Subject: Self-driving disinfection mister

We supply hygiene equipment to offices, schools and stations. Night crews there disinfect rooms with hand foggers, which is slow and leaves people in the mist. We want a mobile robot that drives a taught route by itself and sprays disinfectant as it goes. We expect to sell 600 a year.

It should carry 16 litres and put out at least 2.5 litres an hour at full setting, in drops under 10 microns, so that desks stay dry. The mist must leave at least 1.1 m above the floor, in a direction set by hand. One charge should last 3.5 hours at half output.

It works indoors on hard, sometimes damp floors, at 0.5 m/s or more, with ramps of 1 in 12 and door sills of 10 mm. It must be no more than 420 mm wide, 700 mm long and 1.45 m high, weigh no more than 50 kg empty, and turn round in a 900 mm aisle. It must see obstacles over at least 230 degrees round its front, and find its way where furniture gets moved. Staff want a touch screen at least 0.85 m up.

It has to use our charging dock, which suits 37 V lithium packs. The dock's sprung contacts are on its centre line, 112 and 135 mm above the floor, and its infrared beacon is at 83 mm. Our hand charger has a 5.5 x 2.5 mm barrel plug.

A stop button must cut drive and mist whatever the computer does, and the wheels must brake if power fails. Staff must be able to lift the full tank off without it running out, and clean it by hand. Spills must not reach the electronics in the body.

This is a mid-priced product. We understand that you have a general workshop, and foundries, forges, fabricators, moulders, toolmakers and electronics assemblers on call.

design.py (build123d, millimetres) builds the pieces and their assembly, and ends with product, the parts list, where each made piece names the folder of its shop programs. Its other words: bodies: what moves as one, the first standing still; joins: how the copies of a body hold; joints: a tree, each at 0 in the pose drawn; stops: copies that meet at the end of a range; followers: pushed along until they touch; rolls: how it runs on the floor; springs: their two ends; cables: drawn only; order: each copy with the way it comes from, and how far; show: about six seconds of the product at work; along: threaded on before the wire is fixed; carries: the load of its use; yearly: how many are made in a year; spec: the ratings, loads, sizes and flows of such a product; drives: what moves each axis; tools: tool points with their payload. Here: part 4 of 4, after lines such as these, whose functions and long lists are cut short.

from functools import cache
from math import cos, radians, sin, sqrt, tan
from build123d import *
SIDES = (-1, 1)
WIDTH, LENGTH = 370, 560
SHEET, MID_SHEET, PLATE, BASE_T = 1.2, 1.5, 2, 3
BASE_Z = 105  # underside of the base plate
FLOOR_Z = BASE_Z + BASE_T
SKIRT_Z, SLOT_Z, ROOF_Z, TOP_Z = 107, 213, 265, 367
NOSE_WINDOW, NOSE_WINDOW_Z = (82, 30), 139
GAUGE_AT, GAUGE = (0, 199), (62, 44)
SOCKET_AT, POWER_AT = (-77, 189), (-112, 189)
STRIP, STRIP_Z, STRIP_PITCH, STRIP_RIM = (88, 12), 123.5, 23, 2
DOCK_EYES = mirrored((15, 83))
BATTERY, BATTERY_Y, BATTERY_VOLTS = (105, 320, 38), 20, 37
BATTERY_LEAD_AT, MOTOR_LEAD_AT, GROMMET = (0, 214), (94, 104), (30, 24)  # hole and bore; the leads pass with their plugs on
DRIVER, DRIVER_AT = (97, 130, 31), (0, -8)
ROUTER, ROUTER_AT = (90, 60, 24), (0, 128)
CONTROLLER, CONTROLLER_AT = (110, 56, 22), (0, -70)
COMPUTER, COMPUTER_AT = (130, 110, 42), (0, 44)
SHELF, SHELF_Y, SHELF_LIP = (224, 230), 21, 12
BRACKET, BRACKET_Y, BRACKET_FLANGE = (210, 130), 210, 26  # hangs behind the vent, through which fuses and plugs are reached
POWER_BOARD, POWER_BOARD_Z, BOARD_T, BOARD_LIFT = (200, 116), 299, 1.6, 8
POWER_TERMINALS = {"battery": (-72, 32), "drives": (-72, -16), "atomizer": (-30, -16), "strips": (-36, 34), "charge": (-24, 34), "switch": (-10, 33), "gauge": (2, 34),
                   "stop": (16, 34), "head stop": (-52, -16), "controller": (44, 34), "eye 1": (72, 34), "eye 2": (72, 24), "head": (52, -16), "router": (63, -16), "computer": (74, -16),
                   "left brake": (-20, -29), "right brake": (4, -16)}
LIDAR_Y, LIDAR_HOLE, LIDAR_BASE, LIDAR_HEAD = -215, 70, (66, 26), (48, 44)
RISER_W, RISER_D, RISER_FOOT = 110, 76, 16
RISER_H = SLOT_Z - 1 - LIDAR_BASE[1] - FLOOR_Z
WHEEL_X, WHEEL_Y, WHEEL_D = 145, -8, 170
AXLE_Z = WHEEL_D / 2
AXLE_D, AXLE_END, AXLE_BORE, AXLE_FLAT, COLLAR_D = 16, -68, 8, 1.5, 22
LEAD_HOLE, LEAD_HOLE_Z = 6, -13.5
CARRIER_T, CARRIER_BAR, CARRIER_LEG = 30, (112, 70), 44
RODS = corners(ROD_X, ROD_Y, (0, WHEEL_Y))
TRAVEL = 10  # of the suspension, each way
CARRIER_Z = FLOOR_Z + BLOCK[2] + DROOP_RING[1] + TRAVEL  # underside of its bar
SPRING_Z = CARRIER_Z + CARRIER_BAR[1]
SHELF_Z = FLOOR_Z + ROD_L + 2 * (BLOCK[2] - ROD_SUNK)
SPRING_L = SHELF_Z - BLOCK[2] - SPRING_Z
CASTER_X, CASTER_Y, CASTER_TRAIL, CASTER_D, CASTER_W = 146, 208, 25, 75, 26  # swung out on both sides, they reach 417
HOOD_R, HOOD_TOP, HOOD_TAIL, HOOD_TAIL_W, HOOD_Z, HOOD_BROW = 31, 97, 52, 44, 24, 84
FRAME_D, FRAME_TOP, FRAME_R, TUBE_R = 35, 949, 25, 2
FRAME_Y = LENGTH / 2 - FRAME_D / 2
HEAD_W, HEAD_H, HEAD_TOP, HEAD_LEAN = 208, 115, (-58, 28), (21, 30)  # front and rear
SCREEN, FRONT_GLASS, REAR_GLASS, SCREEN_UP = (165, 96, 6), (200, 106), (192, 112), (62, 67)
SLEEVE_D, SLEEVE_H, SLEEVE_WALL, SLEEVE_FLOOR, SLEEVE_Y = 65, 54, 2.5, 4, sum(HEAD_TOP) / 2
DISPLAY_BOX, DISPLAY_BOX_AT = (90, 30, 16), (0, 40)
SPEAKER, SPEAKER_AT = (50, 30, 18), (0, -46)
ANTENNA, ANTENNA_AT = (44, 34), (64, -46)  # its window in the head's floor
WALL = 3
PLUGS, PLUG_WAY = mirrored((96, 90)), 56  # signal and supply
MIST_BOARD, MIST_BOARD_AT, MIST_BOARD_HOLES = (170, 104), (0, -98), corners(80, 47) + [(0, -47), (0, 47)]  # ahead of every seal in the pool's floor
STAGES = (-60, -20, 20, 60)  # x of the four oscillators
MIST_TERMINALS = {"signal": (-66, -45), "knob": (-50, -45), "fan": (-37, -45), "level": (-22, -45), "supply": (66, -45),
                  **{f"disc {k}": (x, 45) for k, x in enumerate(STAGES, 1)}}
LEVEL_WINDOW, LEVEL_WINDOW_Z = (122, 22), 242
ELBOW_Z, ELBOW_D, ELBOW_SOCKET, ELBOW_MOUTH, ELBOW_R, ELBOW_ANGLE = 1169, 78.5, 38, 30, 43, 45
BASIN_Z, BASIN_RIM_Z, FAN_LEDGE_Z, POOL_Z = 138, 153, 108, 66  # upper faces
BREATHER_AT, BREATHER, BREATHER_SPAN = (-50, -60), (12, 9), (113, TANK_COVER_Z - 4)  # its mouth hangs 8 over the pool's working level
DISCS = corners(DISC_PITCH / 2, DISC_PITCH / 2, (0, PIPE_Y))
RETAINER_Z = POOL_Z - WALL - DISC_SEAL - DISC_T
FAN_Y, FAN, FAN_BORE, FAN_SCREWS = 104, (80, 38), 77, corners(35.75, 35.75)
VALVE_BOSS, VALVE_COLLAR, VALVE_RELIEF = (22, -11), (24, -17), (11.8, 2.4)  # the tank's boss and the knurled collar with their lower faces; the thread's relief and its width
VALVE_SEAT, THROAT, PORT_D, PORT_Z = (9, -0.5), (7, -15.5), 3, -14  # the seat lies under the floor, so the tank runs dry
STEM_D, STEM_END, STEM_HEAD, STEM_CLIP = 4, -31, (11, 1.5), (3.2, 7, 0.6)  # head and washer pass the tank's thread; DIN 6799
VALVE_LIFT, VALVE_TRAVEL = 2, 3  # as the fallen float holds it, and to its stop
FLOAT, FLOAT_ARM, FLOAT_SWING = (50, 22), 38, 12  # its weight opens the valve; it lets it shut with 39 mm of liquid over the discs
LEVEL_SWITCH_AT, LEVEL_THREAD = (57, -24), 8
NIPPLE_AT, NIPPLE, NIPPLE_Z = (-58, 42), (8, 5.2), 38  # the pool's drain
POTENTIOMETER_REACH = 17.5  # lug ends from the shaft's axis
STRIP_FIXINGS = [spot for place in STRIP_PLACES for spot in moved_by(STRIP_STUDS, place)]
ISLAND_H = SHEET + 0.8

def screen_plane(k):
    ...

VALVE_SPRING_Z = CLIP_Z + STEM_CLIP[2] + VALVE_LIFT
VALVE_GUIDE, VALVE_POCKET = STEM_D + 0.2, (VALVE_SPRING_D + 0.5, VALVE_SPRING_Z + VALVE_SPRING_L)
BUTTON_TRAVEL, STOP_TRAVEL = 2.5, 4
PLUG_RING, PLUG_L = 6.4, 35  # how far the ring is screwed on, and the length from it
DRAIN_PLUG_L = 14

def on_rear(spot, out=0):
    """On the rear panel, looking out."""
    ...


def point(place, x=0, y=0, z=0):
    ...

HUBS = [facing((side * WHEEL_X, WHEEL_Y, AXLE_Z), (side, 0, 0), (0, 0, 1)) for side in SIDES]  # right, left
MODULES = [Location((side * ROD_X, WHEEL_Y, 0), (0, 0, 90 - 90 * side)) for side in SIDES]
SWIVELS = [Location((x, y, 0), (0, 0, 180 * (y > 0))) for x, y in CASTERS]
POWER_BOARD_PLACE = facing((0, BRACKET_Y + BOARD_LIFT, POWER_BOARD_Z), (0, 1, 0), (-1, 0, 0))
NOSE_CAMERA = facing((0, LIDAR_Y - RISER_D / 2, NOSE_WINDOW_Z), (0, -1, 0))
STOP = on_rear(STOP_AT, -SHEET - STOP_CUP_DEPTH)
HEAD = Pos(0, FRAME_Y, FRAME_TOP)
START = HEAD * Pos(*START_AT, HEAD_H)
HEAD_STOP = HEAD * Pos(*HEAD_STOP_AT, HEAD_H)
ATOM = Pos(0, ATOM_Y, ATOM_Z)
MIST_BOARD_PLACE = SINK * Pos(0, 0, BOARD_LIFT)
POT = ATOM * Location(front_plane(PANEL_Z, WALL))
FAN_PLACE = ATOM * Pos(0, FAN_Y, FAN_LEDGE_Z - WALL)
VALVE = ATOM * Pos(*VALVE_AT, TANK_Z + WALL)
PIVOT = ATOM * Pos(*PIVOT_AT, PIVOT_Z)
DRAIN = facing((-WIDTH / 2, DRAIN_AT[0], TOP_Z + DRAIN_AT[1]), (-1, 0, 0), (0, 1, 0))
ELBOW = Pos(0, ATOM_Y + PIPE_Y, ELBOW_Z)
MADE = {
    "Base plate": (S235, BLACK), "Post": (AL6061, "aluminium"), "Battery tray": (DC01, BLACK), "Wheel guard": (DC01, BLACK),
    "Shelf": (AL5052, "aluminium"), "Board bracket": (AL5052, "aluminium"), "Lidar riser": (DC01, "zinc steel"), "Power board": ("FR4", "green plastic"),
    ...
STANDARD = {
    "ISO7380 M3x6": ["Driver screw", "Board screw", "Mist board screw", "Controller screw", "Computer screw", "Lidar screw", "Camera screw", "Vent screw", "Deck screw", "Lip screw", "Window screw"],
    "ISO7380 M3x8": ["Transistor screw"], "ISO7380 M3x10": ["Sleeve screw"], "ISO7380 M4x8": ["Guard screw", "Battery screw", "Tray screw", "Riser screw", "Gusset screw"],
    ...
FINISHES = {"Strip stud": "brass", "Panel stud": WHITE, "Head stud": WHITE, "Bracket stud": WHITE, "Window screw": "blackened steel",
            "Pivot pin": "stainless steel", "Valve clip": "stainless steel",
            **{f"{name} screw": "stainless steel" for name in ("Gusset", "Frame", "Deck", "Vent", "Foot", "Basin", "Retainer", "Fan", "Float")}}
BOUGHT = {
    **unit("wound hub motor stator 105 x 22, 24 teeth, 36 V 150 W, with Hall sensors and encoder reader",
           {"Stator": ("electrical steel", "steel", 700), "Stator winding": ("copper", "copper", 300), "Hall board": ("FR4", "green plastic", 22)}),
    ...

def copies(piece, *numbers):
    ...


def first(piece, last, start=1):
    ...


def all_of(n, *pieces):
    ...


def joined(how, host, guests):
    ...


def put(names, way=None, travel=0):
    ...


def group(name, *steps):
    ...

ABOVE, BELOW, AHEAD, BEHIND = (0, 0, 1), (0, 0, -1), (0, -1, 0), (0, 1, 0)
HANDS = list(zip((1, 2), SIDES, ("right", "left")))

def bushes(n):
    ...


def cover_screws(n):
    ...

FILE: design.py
def drive_steps(n, side, hand):
    out, inward = (side, 0, 0), (-side, 0, 0)
    return [
        group(f"{hand} rotor", put(f"Rim-{n}"), put(all_of(n, "Rim bearing inner ring", "Rim bearing outer ring"), inward, 55),  # each bearing is pressed by its outer ring
              put(f"Magnet ring-{n}", inward, 50), put(f"Tyre-{n}", inward, 60)),
        group(f"{hand} cover", put(f"Motor cover-{n}"), put(all_of(n, "Cover bearing inner ring", "Cover bearing outer ring"), out, 15),
              put(f"Shaft seal-{n}", inward, 10), put(f"Encoder ring-{n}", out, 10)),
        group(f"{hand} motor", put(f"Axle-{n}"), put(f"Stator key-{n}", ABOVE, 15), put(all_of(n, "Stator", "Stator winding", "Hall board"), out, 55),
              put(f"Lead seal-{n}", inward, 20), put(f"Wave washer-{n}", out, 15), put(f"@{hand} cover", inward, 60),
              put(f"@{hand} rotor", out, 70), put(cover_screws(n), inward, 60)),  # in a closing jig, which holds the rotor in line against the magnets' pull
        group(f"{hand} carrier", put(f"Carrier-{n}"), put(bushes(n)[0], BELOW, 90), put(bushes(n)[1], ABOVE, 35)),
        put(f"@{hand} carrier", ABOVE, 200), put(f"@{hand} motor", BELOW, 190), put(f"Clamp plate-{n}", BELOW, 90), put(first("Clamp screw", 4 * n, 4 * n - 3), BELOW, 100),
    ]


def slope_normal(k):
    return [round(v, 4) for v in screen_plane(k).z_dir]


GUSSET_SCREWS, SOCKETS = ("Gusset screw", "Frame screw"), ("Atomizer socket", "Signal socket")
ORDER = [
    put("Base plate-1"), put(first("Base nut", 18) + first("Grommet", 3), ABOVE, 10), put(first("Base nut", 22, 19), BELOW, 10),
    *[put(all_of(n, "Caster plate", "Caster fork", "Caster wheel"), BELOW, 20) for n in range(1, 5)], put(first("Caster screw", 16), ABOVE, 15),
    put(first("Guide block", 2), ABOVE, 20), put(first("Guide rod", 4), ABOVE, 20), put(first("Rod screw", 4), BELOW, 30), put(first("Droop ring", 4), ABOVE, 150),
    *[step for hand in HANDS for step in drive_steps(*hand)],
    put(first("Wheel guard", 2), BELOW, 110), put(first("Guard screw", 8), BELOW, 110),
    put(first("Bump sleeve", 4), ABOVE, 60), put(first("Spring", 4), ABOVE, 70), put(first("Guide block", 4, 3), ABOVE, 20),
    put(["Motor driver-1", "Router-1"], ABOVE, 170), put(first("Driver screw", 8), ABOVE, 170),
    group("shelf", put("Shelf-1"), put(first("Shelf nut", 8), BELOW, 20), put(["Motion controller-1", "Computer-1"], ABOVE, 10),
          put(first("Controller screw", 4) + first("Computer screw", 4), ABOVE, 50)),

    put("@shelf", ABOVE, 30), put(first("Rod screw", 8, 5), ABOVE, 75),
    group("lidar", put("Lidar riser-1"), {"put": first("Camera nut", 2), "path": [[0, 10, 0], [0, 0, -45]]}, put("Cable bush-1", BEHIND, 25),
          put(["Lidar base-1", "Lidar head-1"], ABOVE, 10), put(first("Lidar screw", 3), BELOW, 90)),
    put("@lidar", ABOVE, 240), put(first("Riser screw", 4), ABOVE, 240), put("Depth camera-1", AHEAD, 40), put(first("Camera screw", 2), AHEAD, 40),
    put(first("Post", 6), ABOVE, 240), put(first("Post screw", 6), BELOW, 125),  # with these six screws and the tray out, all above the chassis lifts off as one
    put("Battery-1", BELOW, 110), put(first("Battery screw", 4), BELOW, 110),
    group("power", put("Board bracket-1"), put(first("Board nut", 6), AHEAD, 35),
          put(first("Board pillar", 6), BEHIND, 15), put("Power board-1", BEHIND, 10), put(first("Board screw", 6), BEHIND, 30)),
    group("shell", put("Rear shell-1"), put(first("Vent nut", 4), AHEAD, 320), put("Stop cup-1", AHEAD, 320), put("Side shell-1", (1, 0, 0), 380), put("Lower nose-1", AHEAD, 30),
          group("slot", put("Slot floor-1"), put("Slot wall-1", ABOVE, 10), put("Slot roof-1", ABOVE, 10)), put("@slot", AHEAD, 270),
          group("top", put("Top plate-1"), put(first("Rail nut", 2) + first("Pillar nut", 3) + first("Peg", 2), BELOW, 15), put(first("Bracket stud", 4) + first("Plug well", 2), ABOVE, 15)),
          put("@top", ABOVE, 15), put("Cable bush-2", BELOW, 320),
          {"put": ["@power"], "path": [[0, 0, -10], [0, -90, 0], [0, 0, -260]]}, put(first("Bracket nut", 4), BELOW, 320),
          put(first("Panel stud", 2), BEHIND, 20), put("Nose window-1", BEHIND, 20),
          put(["Stop button body-1", "Stop button head-1"], BEHIND, 80), put("Stop button nut-1", AHEAD, 45),
          put(["Power button body-1", "Power button cap-1"], BEHIND, 40), put(["Charging socket-1", "Battery gauge-1", *first("Docking receiver", 2)], BEHIND, 30),
          put(["Power button nut-1", "Charging socket nut-1", *first("Docking receiver nut", 2)], AHEAD, 40),
          put("Strip insulator-1", AHEAD, 25),
          *[group(f"strip {n}", put(f"Charging strip-{n}"), put(first("Strip stud", 2 * n, 2 * n - 1), BEHIND, 20)) for n in (1, 2)],
          put("@strip 1", BEHIND, 25), put("@strip 2", BEHIND, 25), put(first("Stud nut", 6), AHEAD, 20),
          put("Vent cover-1", BEHIND, 10), put(first("Vent screw", 4), BEHIND, 15)),
    put("@shell", ABOVE, 320), put(first("Post screw", 12, 7), ABOVE, 25), put("Battery tray-1", BELOW, 110), put(first("Tray screw", 6), BELOW, 115),
    group("mist board", put("Mist board-1"), put("Thermistor-1", BELOW, 15)),
    group("mist unit", put("Heat sink-1"), put(first("Transistor pad", 4) + first("Mist board pillar", 6), ABOVE, 15),
          *[put(first(piece, 4), ABOVE, 20) for piece in ("Transistor", "Transistor bush", "Transistor screw")],
          put("@mist board", ABOVE, 20), put(first("Mist board screw", 6), ABOVE, 30)),  # the transistors are soldered last, so their legs carry no strain
    group("housing", put("Housing-1"), put(all_of(1, *SOCKETS), ABOVE, 160), put([f"{socket} nut-1" for socket in SOCKETS], BELOW, 15),
          put("@mist unit", ABOVE, 145), put(first("Sink screw", 4), ABOVE, 145), put("Knob panel-1", AHEAD, 10),
          put(["Potentiometer-1", "Potentiometer shaft-1"], [-v for v in POT.z_axis.direction], 30), put("Potentiometer nut-1", POT.z_axis.direction, 25)),
    group("basin", put("Basin-1"), put(first("Disc seal", 4), BELOW, 10), put(first("Piezo disc", 4), BELOW, 10), put("Disc retainer-1", BELOW, 10), put(first("Retainer screw", 12), BELOW, 15),
          put(["Fan frame-1", "Fan rotor-1"], BELOW, 60), put(first("Fan screw", 4), BELOW, 75), put("Level switch-1", ABOVE, 125), put("Level switch nut-1", BELOW, 30),
          put("Gasket-1", ABOVE, 45)),
    group("atomizer", put("Deck-1"), *[{"put": first("Deck nut", 2 * n, 2 * n - 1), "path": [[-10 * side, 0, 0], [0, 0, -30]]} for n, side, _ in HANDS],  # leak-tested on the bench
          put(first("Atomizer foot", 6), ABOVE, 10), put("@housing", ABOVE, 20), put(first("Foot screw", 6), BELOW, 45), put("@basin", ABOVE, 115),
          {"put": ["Drain hose-1"], "in_place": "threaded"}, {"put": ["Hose tie-1"], "in_place": "tied"},  # tied on first, and drawn through as the basin goes down
          put("Drain plug-1", DRAIN.z_axis.direction, 20), put(first("Basin screw", 4), ABOVE, 55), put(["Atomizer plug-1", "Signal plug-1"], BELOW, 40)),  # their leads have 300 of slack
    put(first("Deck pillar", 3), ABOVE, 15), put("@atomizer", ABOVE, 45), put(first("Deck screw", 3), ABOVE, 15), put("Knob-1", POT.z_axis.direction, 25),
    group("frame", put("Bottom rail-1"), put("Middle post-1", ABOVE, 10), put("Top bar-1", ABOVE, 10),
          *[put(f"Upright-{n}", (side, 0, 0), 10) for n, side, _ in HANDS], put(first("Corner cap", 2), ABOVE, 35),
          *[put(first("Rivet nut", 2 * n, 2 * n - 1), (side, 0, 0), 15) for n, side, _ in HANDS], put(first("Rivet nut", 8, 5), ABOVE, 15)),
    put("@frame", ABOVE, 35), put(first("Rail screw", 2), ABOVE, 40),
    *[step for n, side, _ in HANDS for step in (put(f"Gusset-{n}", (side, 0, 0), 10), put(all_of(2 * n - 1, *GUSSET_SCREWS) + all_of(2 * n, *GUSSET_SCREWS), (side, 0, 0), 20))],
    group("head floor", put("Head base-1"), put(first("Head stud", 8), BELOW, 15)),
    put("@head floor", ABOVE, 10), put([*first("Head screw", 4), "Cable bush-3"], ABOVE, 130), put(["Display computer-1", "Speaker-1", "Antenna-1"], ABOVE, 120), put(first("Head nut", 8), ABOVE, 120),
    group("head", put("Head shell-1"), *[{"put": copies("Lip nut", k, k + 2), "path": [[0, 0, 4], [0, way * 30, 0], [0, 0, -20]]} for k, way in ((1, 1), (2, -1))],
          put("Camera sleeve-1", ABOVE, 10), put("Ceiling camera-1", ABOVE, 60), put(first("Sleeve screw", 3), BELOW, 130), put("Camera window-1", ABOVE, 10), put(first("Window screw", 4), ABOVE, 15),
          put(["Start button body-1", "Start button cap-1"], ABOVE, 40), put("Start button nut-1", BELOW, 120),
          put(["Stop button body-2", "Stop button head-2"], ABOVE, 40), put("Stop button nut-2", BELOW, 120),
          put("Face screen-1", slope_normal(0), 20), put("Touch screen-1", slope_normal(1), 20)),
    put("@head", ABOVE, 125), put(first("Lip screw", 4), BELOW, 15),
    group("float", put("Float lever-1"), put("Pivot pin-1", BEHIND, 30), put("Float-1", BELOW, 10), put("Float screw-1", ABOVE, 20)), put("@float", ABOVE, 95),
    group("poppet", put("Valve stem-1"), put("Valve washer-1", BELOW, 35)),
    group("valve", put("Valve sleeve-1"), put("@poppet", ABOVE, 40), put("Valve spring-1", BELOW, 20), put("Valve clip-1", (-1, 0, 0), 15), put("Valve ring-1", ABOVE, 20)),
    group("tank cover", put("Tank cover-1"), put("Filler neck-1", BELOW, 15), put(first("Tank handle", 2), ABOVE, 15)),
    group("tank", put("Tank-1"), put("Breather-1", BELOW, 230), put("@tank cover", ABOVE, 60),
          put("@valve", BELOW, 45), put("Strainer-1", ABOVE, 70), put("Bung-1", ABOVE, 45)),  # these three come out again for cleaning
    put("@tank", ABOVE, 75),
    group("tank shell", put("Tank shell-1"), put("Level window-1", AHEAD, 10)),
    put("@tank shell", ABOVE, 230), put("Lid-1", ABOVE, 40), put("Fill cap-1", ABOVE, 10), put("Pipe foot-1", ABOVE, 60),
    put("Pipe-1", ABOVE, 40), put("Nozzle ring-1", ABOVE, 20), put("Nozzle-1", ABOVE, 45),
]

BODIES, JOINTS, JOINS, STOPS, SPRINGS, DRIVES = {"base": ["Base plate-1"]}, [], [], [], [], []


def joint(name, kind, on, members, at, axis, **more):
    BODIES[name] = members
    JOINTS.append({"name": name, "type": kind, "on": on, "moves": name, "at": at, "axis": [round(v, 4) for v in axis], **more})


for n, side, hand in HANDS:
    carrier, wheel = f"{hand} suspension", f"{hand} wheel"
    fixed = all_of(n, "Carrier", "Clamp plate", "Axle", "Stator key", "Stator", "Stator winding", "Hall board", "Lead seal", "Wave washer", "Rim bearing inner ring", "Cover bearing inner ring")
    turning = all_of(n, "Rim", "Magnet ring", "Tyre", "Motor cover", "Shaft seal", "Encoder ring", "Rim bearing outer ring", "Cover bearing outer ring")
    joint(carrier, "slide", "base", fixed + sum(bushes(n), []) + first("Clamp screw", 4 * n, 4 * n - 3), point(MODULES[n - 1], z=CARRIER_Z + CARRIER_BAR[1] / 2), ABOVE, range=[-TRAVEL, TRAVEL])
    joint(wheel, "hinge", carrier, turning + cover_screws(n), point(HUBS[n - 1]), (1, 0, 0))
    DRIVES.append({"joint": wheel, "by": all_of(n, "Stator", "Magnet ring"), "rated": 5, "peak": 9, "speed": 405})  # 0.6 m/s
    STOPS += [{"joint": carrier, "at": at, "between": [f"Carrier-{n}", f"{stop}-{2 * n}"]} for at, stop in ((-TRAVEL, "Droop ring"), (TRAVEL, "Bump sleeve"))]
    SPRINGS += [{"copy": f"Spring-{k}", "from": [carrier, [*RODS[k - 1], SPRING_Z]], "to": ["base", [*RODS[k - 1], SPRING_Z + SPRING_L]]} for k in (2 * n - 1, 2 * n)]
    JOINS += joined("glue", f"Carrier-{n}", sum(bushes(n), []))  # retaining compound
    JOINS += joined("press", f"Axle-{n}", all_of(n, "Stator", "Lead seal"))
    JOINS += joined("glue", f"Rim-{n}", all_of(n, "Magnet ring", "Tyre")) + joined("glue", f"Motor cover-{n}", [f"Encoder ring-{n}"])
    JOINS += [[f"Rim bearing outer ring-{n}", f"Rim-{n}", "press"], *joined("press", f"Motor cover-{n}", all_of(n, "Cover bearing outer ring", "Shaft seal"))]
    JOINS += joined("weld", f"Upright-{n}", ["Top bar-1", "Bottom rail-1", f"Corner cap-{n}"])  # MIG, ground flush
    JOINS += joined("crimp", f"Upright-{n}", first("Rivet nut", 2 * n, 2 * n - 1))
for n, swivel in enumerate(SWIVELS, 1):
    joint(f"caster {n}", "hinge", "base", [f"Caster fork-{n}"], point(swivel, z=HOOD_TOP), ABOVE)
    joint(f"caster wheel {n}", "hinge", f"caster {n}", [f"Caster wheel-{n}"], point(swivel, 0, CASTER_TRAIL, CASTER_D / 2), (1, 0, 0))
    JOINS += joined("press", f"Guide rod-{n}", all_of(n, "Droop ring", "Bump sleeve"))
joint("lidar", "hinge", "base", ["Lidar head-1"], [0, LIDAR_Y, SLOT_Z], ABOVE)
joint("fan", "hinge", "base", ["Fan rotor-1"], point(FAN_PLACE), ABOVE)
joint("float", "hinge", "base", all_of(1, "Float lever", "Pivot pin", "Float", "Float screw"), point(PIVOT), BEHIND, range=[0, FLOAT_SWING], holds_by="load")
joint("tank valve", "slide", "base", all_of(1, "Valve stem", "Valve washer", "Valve clip"), point(VALVE, z=VALVE_POCKET[1]), ABOVE, range=[-VALVE_LIFT, VALVE_TRAVEL - VALVE_LIFT])
joint("nozzle", "hinge", "base", ["Nozzle-1"], point(ELBOW), ABOVE, holds_by=["Nozzle ring-1", "Nozzle-1"], lifts_off=True)  # it is the ring, more than its weight, that keeps it on
joint("mist knob", "hinge", "base", ["Potentiometer shaft-1", "Knob-1"], point(POT), -POT.z_axis.direction, range=[0, 300])
joint("stop button", "slide", "base", ["Stop button head-1"], point(STOP), AHEAD, range=[0, STOP_TRAVEL])
joint("power button", "slide", "base", ["Power button cap-1"], point(on_rear(POWER_AT)), AHEAD, range=[0, BUTTON_TRAVEL])
joint("start button", "slide", "base", ["Start button cap-1"], point(START), BELOW, range=[0, BUTTON_TRAVEL])
joint("head stop button", "slide", "base", ["Stop button head-2"], point(HEAD_STOP), BELOW, range=[0, STOP_TRAVEL])
DRIVES += [{"joint": "lidar", "by": ["Lidar base-1", "Lidar head-1"], "rated": 0.01, "peak": 0.02, "speed": 3600},
           {"joint": "fan", "by": ["Fan frame-1", "Fan rotor-1"], "rated": 0.008, "peak": 0.012, "speed": 29400}]
STOPS += [{"joint": "float", "at": 0, "between": ["Float-1", "Basin-1"]},
          *[{"joint": "tank valve", "at": at, "between": [stop, "Valve sleeve-1"]} for at, stop in ((-VALVE_LIFT, "Valve washer-1"), (VALVE_TRAVEL - VALVE_LIFT, "Valve clip-1"))]]
SPRINGS.append({"copy": "Valve spring-1", "from": ["tank valve", point(VALVE, z=VALVE_SPRING_Z)], "to": ["base", point(VALVE, z=VALVE_POCKET[1])]})
JOINS += [
    *joined("weld", "Rear shell-1", all_of(1, "Stop cup", "Slot wall", "Lower nose", "Side shell", "Top plate")),  # TIG, ground flush
    *joined("weld", "Slot floor-1", ["Slot wall-1", "Lower nose-1"]), *joined("weld", "Slot roof-1", ["Slot wall-1", "Side shell-1"]),
    ["Top plate-1", "Side shell-1", "weld"], ["Lower nose-1", "Side shell-1", "weld"], ["Slot wall-1", "Side shell-1", "weld"], *joined("weld", "Middle post-1", ["Top bar-1", "Bottom rail-1"]),
    *joined("weld", "Top plate-1", first("Plug well", 2)),
    *joined("weld", "Tank-1", ["Breather-1", "Tank cover-1"]), *joined("weld", "Tank cover-1", ["Filler neck-1", *first("Tank handle", 2)]),  # hot gas and hot plate, airtight
    *joined("solder", "Mist board-1", [*first("Transistor", 4), "Thermistor-1"]),
    *joined("press", "Rear shell-1", first("Vent nut", 4) + first("Panel stud", 2)), *joined("press", "Base plate-1", first("Base nut", 22) + first("Grommet", 3)),
    *joined("press", "Shelf-1", first("Shelf nut", 8)), *joined("press", "Board bracket-1", first("Board nut", 6)), *joined("press", "Lidar riser-1", first("Camera nut", 2)),
    *joined("press", "Top plate-1", first("Rail nut", 2) + first("Pillar nut", 3) + first("Bracket stud", 4) + first("Peg", 2)), *joined("press", "Deck-1", first("Deck nut", 4)),
    *joined("press", "Head base-1", first("Head stud", 8)), *joined("press", "Head shell-1", first("Lip nut", 4)), *joined("crimp", "Top bar-1", first("Rivet nut", 8, 5)),
    *[[f"Strip stud-{k}", f"Charging strip-{(k + 1) // 2}", "press"] for k in range(1, 5)],
    ["Battery gauge-1", "Rear shell-1", "snap"], ["Nose window-1", "Lower nose-1", "glue"], ["Camera window-1", "Camera sleeve-1", "glue"], ["Antenna-1", "Head base-1", "glue"],
    *joined("glue", "Head shell-1", ["Face screen-1", "Touch screen-1"]), ["Knob panel-1", "Housing-1", "glue"], ["Level window-1", "Tank shell-1", "glue"],
    ["Knob-1", "Potentiometer shaft-1", "press"], ["Nozzle ring-1", "Pipe-1", "press"], ["Pipe-1", "Pipe foot-1", "glue"], ["Bung-1", "Filler neck-1", "press"],
    ["Valve washer-1", "Valve stem-1", "press"], ["Valve clip-1", "Valve stem-1", "snap"], ["Pivot pin-1", "Float lever-1", "press"],
    ["Drain hose-1", "Basin-1", "press"], ["Hose tie-1", "Drain hose-1", "tie"], ["Drain plug-1", "Drain hose-1", "press"], ["Strainer-1", "Filler neck-1", "rests"],
    *[[f"Cable bush-{n}", f"{host}-1", "press"] for n, host in enumerate(("Lidar riser", "Top plate", "Head base"), 1)],  # they snap in with small fingers
    ["Tank-1", "Basin-1", "rests"], ["Tank shell-1", "Housing-1", "rests"], ["Lid-1", "Tank shell-1", "rests"], ["Fill cap-1", "Lid-1", "rests"], ["Pipe foot-1", "Lid-1", "rests"],
]

# Electrics
# 37 V, 15 A: battery, through its own fuse and the power board's 20 A fuse. Charging strips and socket feed it through a silicon diode each, and 4k7 bleeds
#   off its leakage, so they stay dead and read so.
# 37 V switched: two 20 A, 200 V DC relays in series, each with its coil through one contact of each stop button, in series. They feed the motor driver
#   (2 x 6 A at peak) and the mist board (3 A), so the stop button cuts drives and mist while the computer stays on. The controller arms the first relay,
#   lets the precharge fill the driver, and arms the second; it reads the voltage behind each, so it finds a welded contact, and arms again only after
#   the start button. It also reads battery, strips and socket, and a charger in the socket holds the first relay off.
# Brake: the phases of each motor run in a six-core loop from the driver's plug through an 8 A changeover relay on the power board. At rest the relay parts them from
#   the driver and shorts them, so the stop button, the power button, a blown fuse or a dead battery all brake the wheels: on a ramp of 1 in 12 the filled robot
#   creeps at 0.2 m/s. To push a dead robot, the two loops are unplugged behind the vent.
# 12 V, 3 A: converter on the power board, started by the power button; computer, router, head and relay coils.
# 5 V, 1 A: converter on the power board; motion controller and docking receivers.
# Hub motors: motor driver, one lead each through the axle with phases, Hall sensors and encoder. At rest the driver holds the wheels.
# Lidar and depth camera: USB from the computer. Screens, ceiling camera, start button and speaker: display computer, fed through the middle post, as is the router's antenna.
#   The head's stop button has its own lead there, straight from the power board.
# Piezo discs (4 x 25 W), fan (12 V), knob, level switch and the sink's thermistor: mist board. It stops the discs if the fan stands or the sink passes 65 C.
#   Through the signal plug the motion controller enables it, and learns whether there is liquid and whether all four discs work, so the robot can warn
#   and go back for a refill. The upper float's contact runs straight to the controller, which reports a flood even while the mist board is dead.
# Leads from the chassis are plugged through the vent's opening once the shell is on. Each voltage has its own kind of plug.

RIGHT, LEFT = (-1, 0, 0), (1, 0, 0)


def cable(d, *way, colour="black"):
    """way: (point, direction) on the base, or (body, point, direction)."""
    return {"d": d, "finish": f"{colour} rubber", "through": [[stop[0] if len(stop) == 3 else "base", list(stop[-2]), list(stop[-1])] for stop in way]}


def inside(frame, x, y, z, way):
    return point(frame, x, y, z), way


def power(name):
    """From a plug of the power board down behind it, to below its bracket."""
    x, y, z = point(POWER_BOARD_PLACE, *POWER_TERMINALS[name], BOARD_T + 3)
    return [((x, y, z), BEHIND), ((x, y + 32, z - 22), BELOW), ((x, y + 28, UNDER_BRACKET + 22), BELOW)]


def forward(x):
    return (x, BRACKET_Y, UNDER_BRACKET), AHEAD


def mist(name, way=ABOVE):
    return inside(MIST_BOARD_PLACE, *MIST_TERMINALS[name], BOARD_T + 3, way)


def up_the_post(x, y=0):
    """Through top plate, bottom rail, middle post and top bar into the head."""
    return [((x, FRAME_Y + y, z), ABOVE) for z in (TOP_Z - 15, TOP_Z + 100, FRAME_TOP - 4)]


def to_display_box(x):
    return inside(HEAD, x, DISPLAY_BOX_AT[1] - DISPLAY_BOX[1] / 2, 13, BEHIND)


def up_to_plug(k):
    """A loop of slack beside the shelf, and up the well."""
    x = SIDES[k] * (SHELF[0] / 2 + 25)
    return [((x, 150, 190), (0, SIDES[1 - k], 0)), ((x, 150 - 50 * SIDES[k], 245), ABOVE), inside(ATOM, *PLUGS[k], -55, ABOVE), inside(ATOM, *PLUGS[k], -2 - PLUG_L, ABOVE)]


def socket_of(size, at, z, x, face=1):
    """On the rear (1) or front (-1) of a boxed unit that stands at a height."""
    return (at[0] + x, at[1] + face * size[1] / 2, z + size[2] / 2 + 2)


def driver(x, face=1):
    return socket_of(DRIVER, DRIVER_AT, FLOOR_Z, x, face)


def router(x):
    return socket_of(ROUTER, ROUTER_AT, FLOOR_Z, x)


def controller(x, face=1):
    return socket_of(CONTROLLER, (0, SHELF_Y + CONTROLLER_AT[1]), SHELF_Z + PLATE, x, face)


def computer(x, face=1):
    return socket_of(COMPUTER, (0, SHELF_Y + COMPUTER_AT[1]), SHELF_Z + PLATE, x, face)


UNDER_BRACKET, PANEL_Y, BOX_TOP = TOP_Z - BRACKET[1] - 14, LENGTH / 2, MID_SHEET + DISPLAY_BOX[2]
CABLES = [
    cable(6, *power("battery"), ((25, 235, 205), (-0.5, -0.3, -0.8)), ((*BATTERY_LEAD_AT, BASE_Z + 20), BELOW), ((*BATTERY_LEAD_AT, BASE_Z), BELOW),
          ((0, BATTERY_Y + BATTERY[1] / 2, 80), AHEAD), colour="red"),
    cable(4.5, *power("drives"), forward(55), ((9, 105, 160), (0, -0.7, -0.7)), (driver(9), AHEAD), colour="red"),
    *[cable(7, *power(f"{hand} brake")[:2], forward(side * 12), ((side * 27, 120, 165), (0, -0.8, -0.6)), (driver(side * 27), AHEAD), colour="orange") for _, side, hand in HANDS],
    *[cable(4.5, (f"{hand} suspension", point(hub, z=LEAD_HOLE_Z), (-side, 0, 0)), (f"{hand} suspension", point(hub, z=AXLE_END + 1), (-side, 0, 0)),
            (f"{hand} suspension", (side * 64, WHEEL_Y + 15, AXLE_Z), BEHIND), ((side * 70, 56, AXLE_Z - 8), BEHIND), ((side * MOTOR_LEAD_AT[0], MOTOR_LEAD_AT[1], BASE_Z - 3), ABOVE),
            ((side * MOTOR_LEAD_AT[0], MOTOR_LEAD_AT[1], FLOOR_Z + 4), ABOVE), ((side * 60, 92, 140), (-side, 0, 0)), (driver(side * 27), AHEAD))
      for hub, (_, side, hand) in zip(HUBS, HANDS)],
    cable(5, *power("stop"), forward(20), ((65, 182, 195), (0.8, 0, -0.6)), (point(STOP, z=-34), BEHIND), colour="yellow"),
    cable(3.5, power("head stop")[0], ((48, 263, 312), ABOVE), *up_the_post(7, -1), inside(HEAD, 7, -1, 10, ABOVE), (point(HEAD_STOP, z=-34), ABOVE), colour="yellow"),
    cable(4, *power("switch"), ((-70, 226, 205), RIGHT), (point(on_rear(POWER_AT, -30)), BEHIND)),
    cable(3, *power("gauge"), (point(on_rear(GAUGE_AT, -18)), BEHIND)),
    cable(3.5, *power("charge"), ((-45, 240, 205), RIGHT), (point(on_rear(SOCKET_AT, -16)), BEHIND), colour="red"),
    *[cable(2.5, *power("strips"), ((x, 245, 165), BELOW), (point(on_rear((x, STRIP_Z + z), ISLAND_H + PLATE - SHEET - 16)), BEHIND), colour=colour)
      for (x, z), colour in ((STRIP_FIXINGS[2], "red"), (STRIP_FIXINGS[1], "black"))],
    *[cable(2.5, *power(f"eye {k}"), ((x, PANEL_Y - 30, BASE_Z + 30), BELOW), ((x, PANEL_Y - 30, z + 12), BELOW), ((x, PANEL_Y - 18, z), BEHIND), colour="grey")
      for k, (x, z) in enumerate(DOCK_EYES, 1)],
    cable(4.5, power("head")[0], ((-30, 258, 312), ABOVE), *up_the_post(-3, 2), to_display_box(-3)),
    cable(4.5, (computer(0), BEHIND), ((0, 170, 255), BELOW), (forward(0)[0], BEHIND), ((3, 264, 275), ABOVE), *up_the_post(3, 2), to_display_box(3), colour="blue"),
    cable(3, (router(27), BEHIND), ((14, 235, 190), ABOVE), ((8, 258, 275), ABOVE), *up_the_post(0, -4), inside(HEAD, 25, -14, 22, LEFT), inside(HEAD, *ANTENNA_AT, MID_SHEET + 7, BELOW)),
    cable(5, *power("atomizer"), forward(35), *up_to_plug(1), colour="red"),
    cable(4, (controller(-36), BEHIND), ((-75, -4, 288), RIGHT), ((-137, 40, 255), (0, 0.7, -0.7)), *up_to_plug(0), colour="grey"),
    cable(6, *power("controller"), forward(-50), ((-80, 165, 265), ABOVE), ((-80, 120, 305), AHEAD), ((-78, 20, 305), AHEAD), ((-45, -2, 303), LEFT), (controller(-18), AHEAD)),
    cable(3.5, *power("router"), forward(-55), ((-27, 192, 150), BELOW), (router(-27), AHEAD)),
    cable(4, *power("computer"), forward(-66), ((-36, 165, 260), ABOVE), (computer(-36), AHEAD)),
    cable(3, (controller(0, -1), AHEAD), ((12, -112, 255), BELOW), ((12, -105, 150), BELOW), (driver(12, -1), BEHIND), colour="grey"),
    cable(4, (controller(36), BEHIND), (computer(36, -1), BEHIND), colour="grey"),
    cable(4.5, (computer(18), BEHIND), ((18, 160, 255), BELOW), ((-9, 196, 150), BELOW), (router(-9), AHEAD), colour="blue"),
    *[cable(4, (computer(x, -1), AHEAD), ((x, -45, 306), AHEAD), ((x, -125, 270), BELOW), ((x, -130, 175), BELOW), ((x, LIDAR_Y + RISER_D / 2, NOSE_WINDOW_Z), AHEAD), end, colour="grey")
      for x, end in ((-3, ((0, LIDAR_Y, FLOOR_Z + RISER_H), ABOVE)), (3, (point(NOSE_CAMERA), AHEAD)))],
    cable(3, inside(HEAD, -20, 40, BOX_TOP, ABOVE), (point(HEAD * Location(screen_plane(0)), z=-SCREEN[2]), slope_normal(0))),
    cable(3, inside(HEAD, 20, 32, BOX_TOP, ABOVE), (point(HEAD * Location(screen_plane(1)), x=-20, z=-SCREEN[2]), slope_normal(1))),
    cable(3.5, inside(HEAD, 0, 32, BOX_TOP, ABOVE), inside(HEAD, 0, SLEEVE_Y, HEAD_H - 10, ABOVE), inside(HEAD, 0, SLEEVE_Y, HEAD_H + SLEEVE_FLOOR, ABOVE)),
    cable(2.5, inside(HEAD, -36, 32, BOX_TOP, ABOVE), (point(START, z=-30), ABOVE)),
    cable(2.5, inside(HEAD, -22, DISPLAY_BOX_AT[1] - DISPLAY_BOX[1] / 2, 12, AHEAD), inside(HEAD, -9, SPEAKER_AT[1] + SPEAKER[1] / 2, 12, AHEAD)),
    *[cable(4, inside(ATOM, *PLUGS[k], WALL + 7.5, ABOVE), inside(ATOM, side * 96, 45, 55, AHEAD), inside(ATOM, side * 88, -105, 66, AHEAD), mist(name, BELOW), colour=colour)
      for k, side, name, colour in ((0, -1, "signal", "grey"), (1, 1, "supply", "red"))],
    *[cable(2.5, mist(f"disc {k}"), inside(ATOM, x, -38, 50, BEHIND), inside(ATOM, DISCS[disc][0], DISCS[disc][1] - 11, 47, BEHIND), inside(ATOM, *DISCS[disc], RETAINER_Z, ABOVE), colour="yellow")
      for k, (x, disc) in enumerate(zip(STAGES, (1, 0, 2, 3)), 1)],
    cable(3, mist("fan"), inside(ATOM, -62, -146, 72, RIGHT), inside(ATOM, -84, -110, 80, BEHIND), inside(ATOM, -84, 70, 85, BEHIND), (point(FAN_PLACE, -FAN[0] / 2, 0, -12), LEFT)),
    cable(2.5, mist("knob"), inside(ATOM, -25, -152, 62, LEFT), (point(POT, 0, -POTENTIOMETER_REACH, -3.5), AHEAD), colour="grey"),
    cable(3, mist("level"), inside(ATOM, -12, -122, 57, (0.6, 0.8, 0)), inside(ATOM, 40, -62, 55, BEHIND), inside(ATOM, 50, -35, 41, (0.5, 0.85, 0)),
          inside(ATOM, *LEVEL_SWITCH_AT, POOL_Z - 12, ABOVE), colour="grey"),
]

product = {
    "name": "Spray disinfection robot",
    "yearly": 600,
    "pieces": {
        **{name: {"folder": name.lower().replace(" ", "_"), "material": material, "finish": finish} for name, (material, finish) in MADE.items()},
        **{name: {"bought": standard, **({"finish": FINISHES[name]} if name in FINISHES else {})} for standard, names in STANDARD.items() for name in names},
        **BOUGHT,
    },
    "bodies": BODIES,
    "joins": JOINS,
    "joints": JOINTS,
    "stops": STOPS,
    "springs": SPRINGS,
    "followers": [{"joint": "tank valve", "between": ["Valve stem-1", "Float lever-1"], "toward": -1}],
    "drives": DRIVES,
    "rolls": {"along": list(AHEAD), "wheels": [[f"{hand} wheel", f"Tyre-{n}"] for n, _, hand in HANDS] + [[f"caster wheel {n}", f"Caster wheel-{n}"] for n in range(1, 5)]},
    "tools": [{"on": "Tank-1", "at": point(ATOM, z=LEVEL_WINDOW_Z - 20), "payload_kg": 16}],
    "carries": [{"on": ["Tank-1"], "newtons": 160}],
    "cables": CABLES,
    "order": ORDER,
    "show": [
        {"move": {"mist knob": 240, "float": FLOAT_SWING, "lidar": 360, "fan": 360}, "seconds": 1},
        {"move": {"caster 2": 180, "caster 4": 180, "roll": 80, "lidar": 720, "fan": 1080}, "seconds": 1},
        {"move": {"roll": 700, "nozzle": 60, "float": 0, "lidar": 1800, "fan": 2880}, "seconds": 2.5},
        {"move": {"roll": 1000, "nozzle": -60, "lidar": 2520, "fan": 3960}, "seconds": 1.5},
    ],
    "spec": {
        "size": [None, None, 1290],
        "grams": 43000,
        "volts": BATTERY_VOLTS,
        "watts": 100,  # at half mist; 160 at full mist, which the battery gives for 3.2 hours
        "run_hours": 3.5,
        "flows": [
            {"of": "air", "bar": 0.001, "in": point(ATOM, *MIST_BOARD_AT, WALL + 5), "out": point(ELBOW, z=ELBOW_SOCKET + 5), "bore": 8},
            {"of": "water", "bar": 0.02, "in": point(VALVE, STEM_HEAD[0] / 2 + 3, 0, 2), "out": point(VALVE, 0, 1 - VALVE_COLLAR[0] / 2, PORT_Z),
             "open": {"float": 0}, "shut": {"float": FLOAT_SWING}, "bore": 1},
            {"of": "air", "bar": 0.001, "in": point(ATOM, *BREATHER_AT, BREATHER_SPAN[0] + 2), "out": point(ATOM, *BREATHER_AT, BREATHER_SPAN[1] - 2), "bore": 8},
            {"of": "water", "bar": 0.01, "in": point(ATOM, *NIPPLE_AT, POOL_Z - 2), "out": point(DRAIN, z=-DRAIN_PLUG_L - 4), "bore": 4.5},
        ],
    },
}
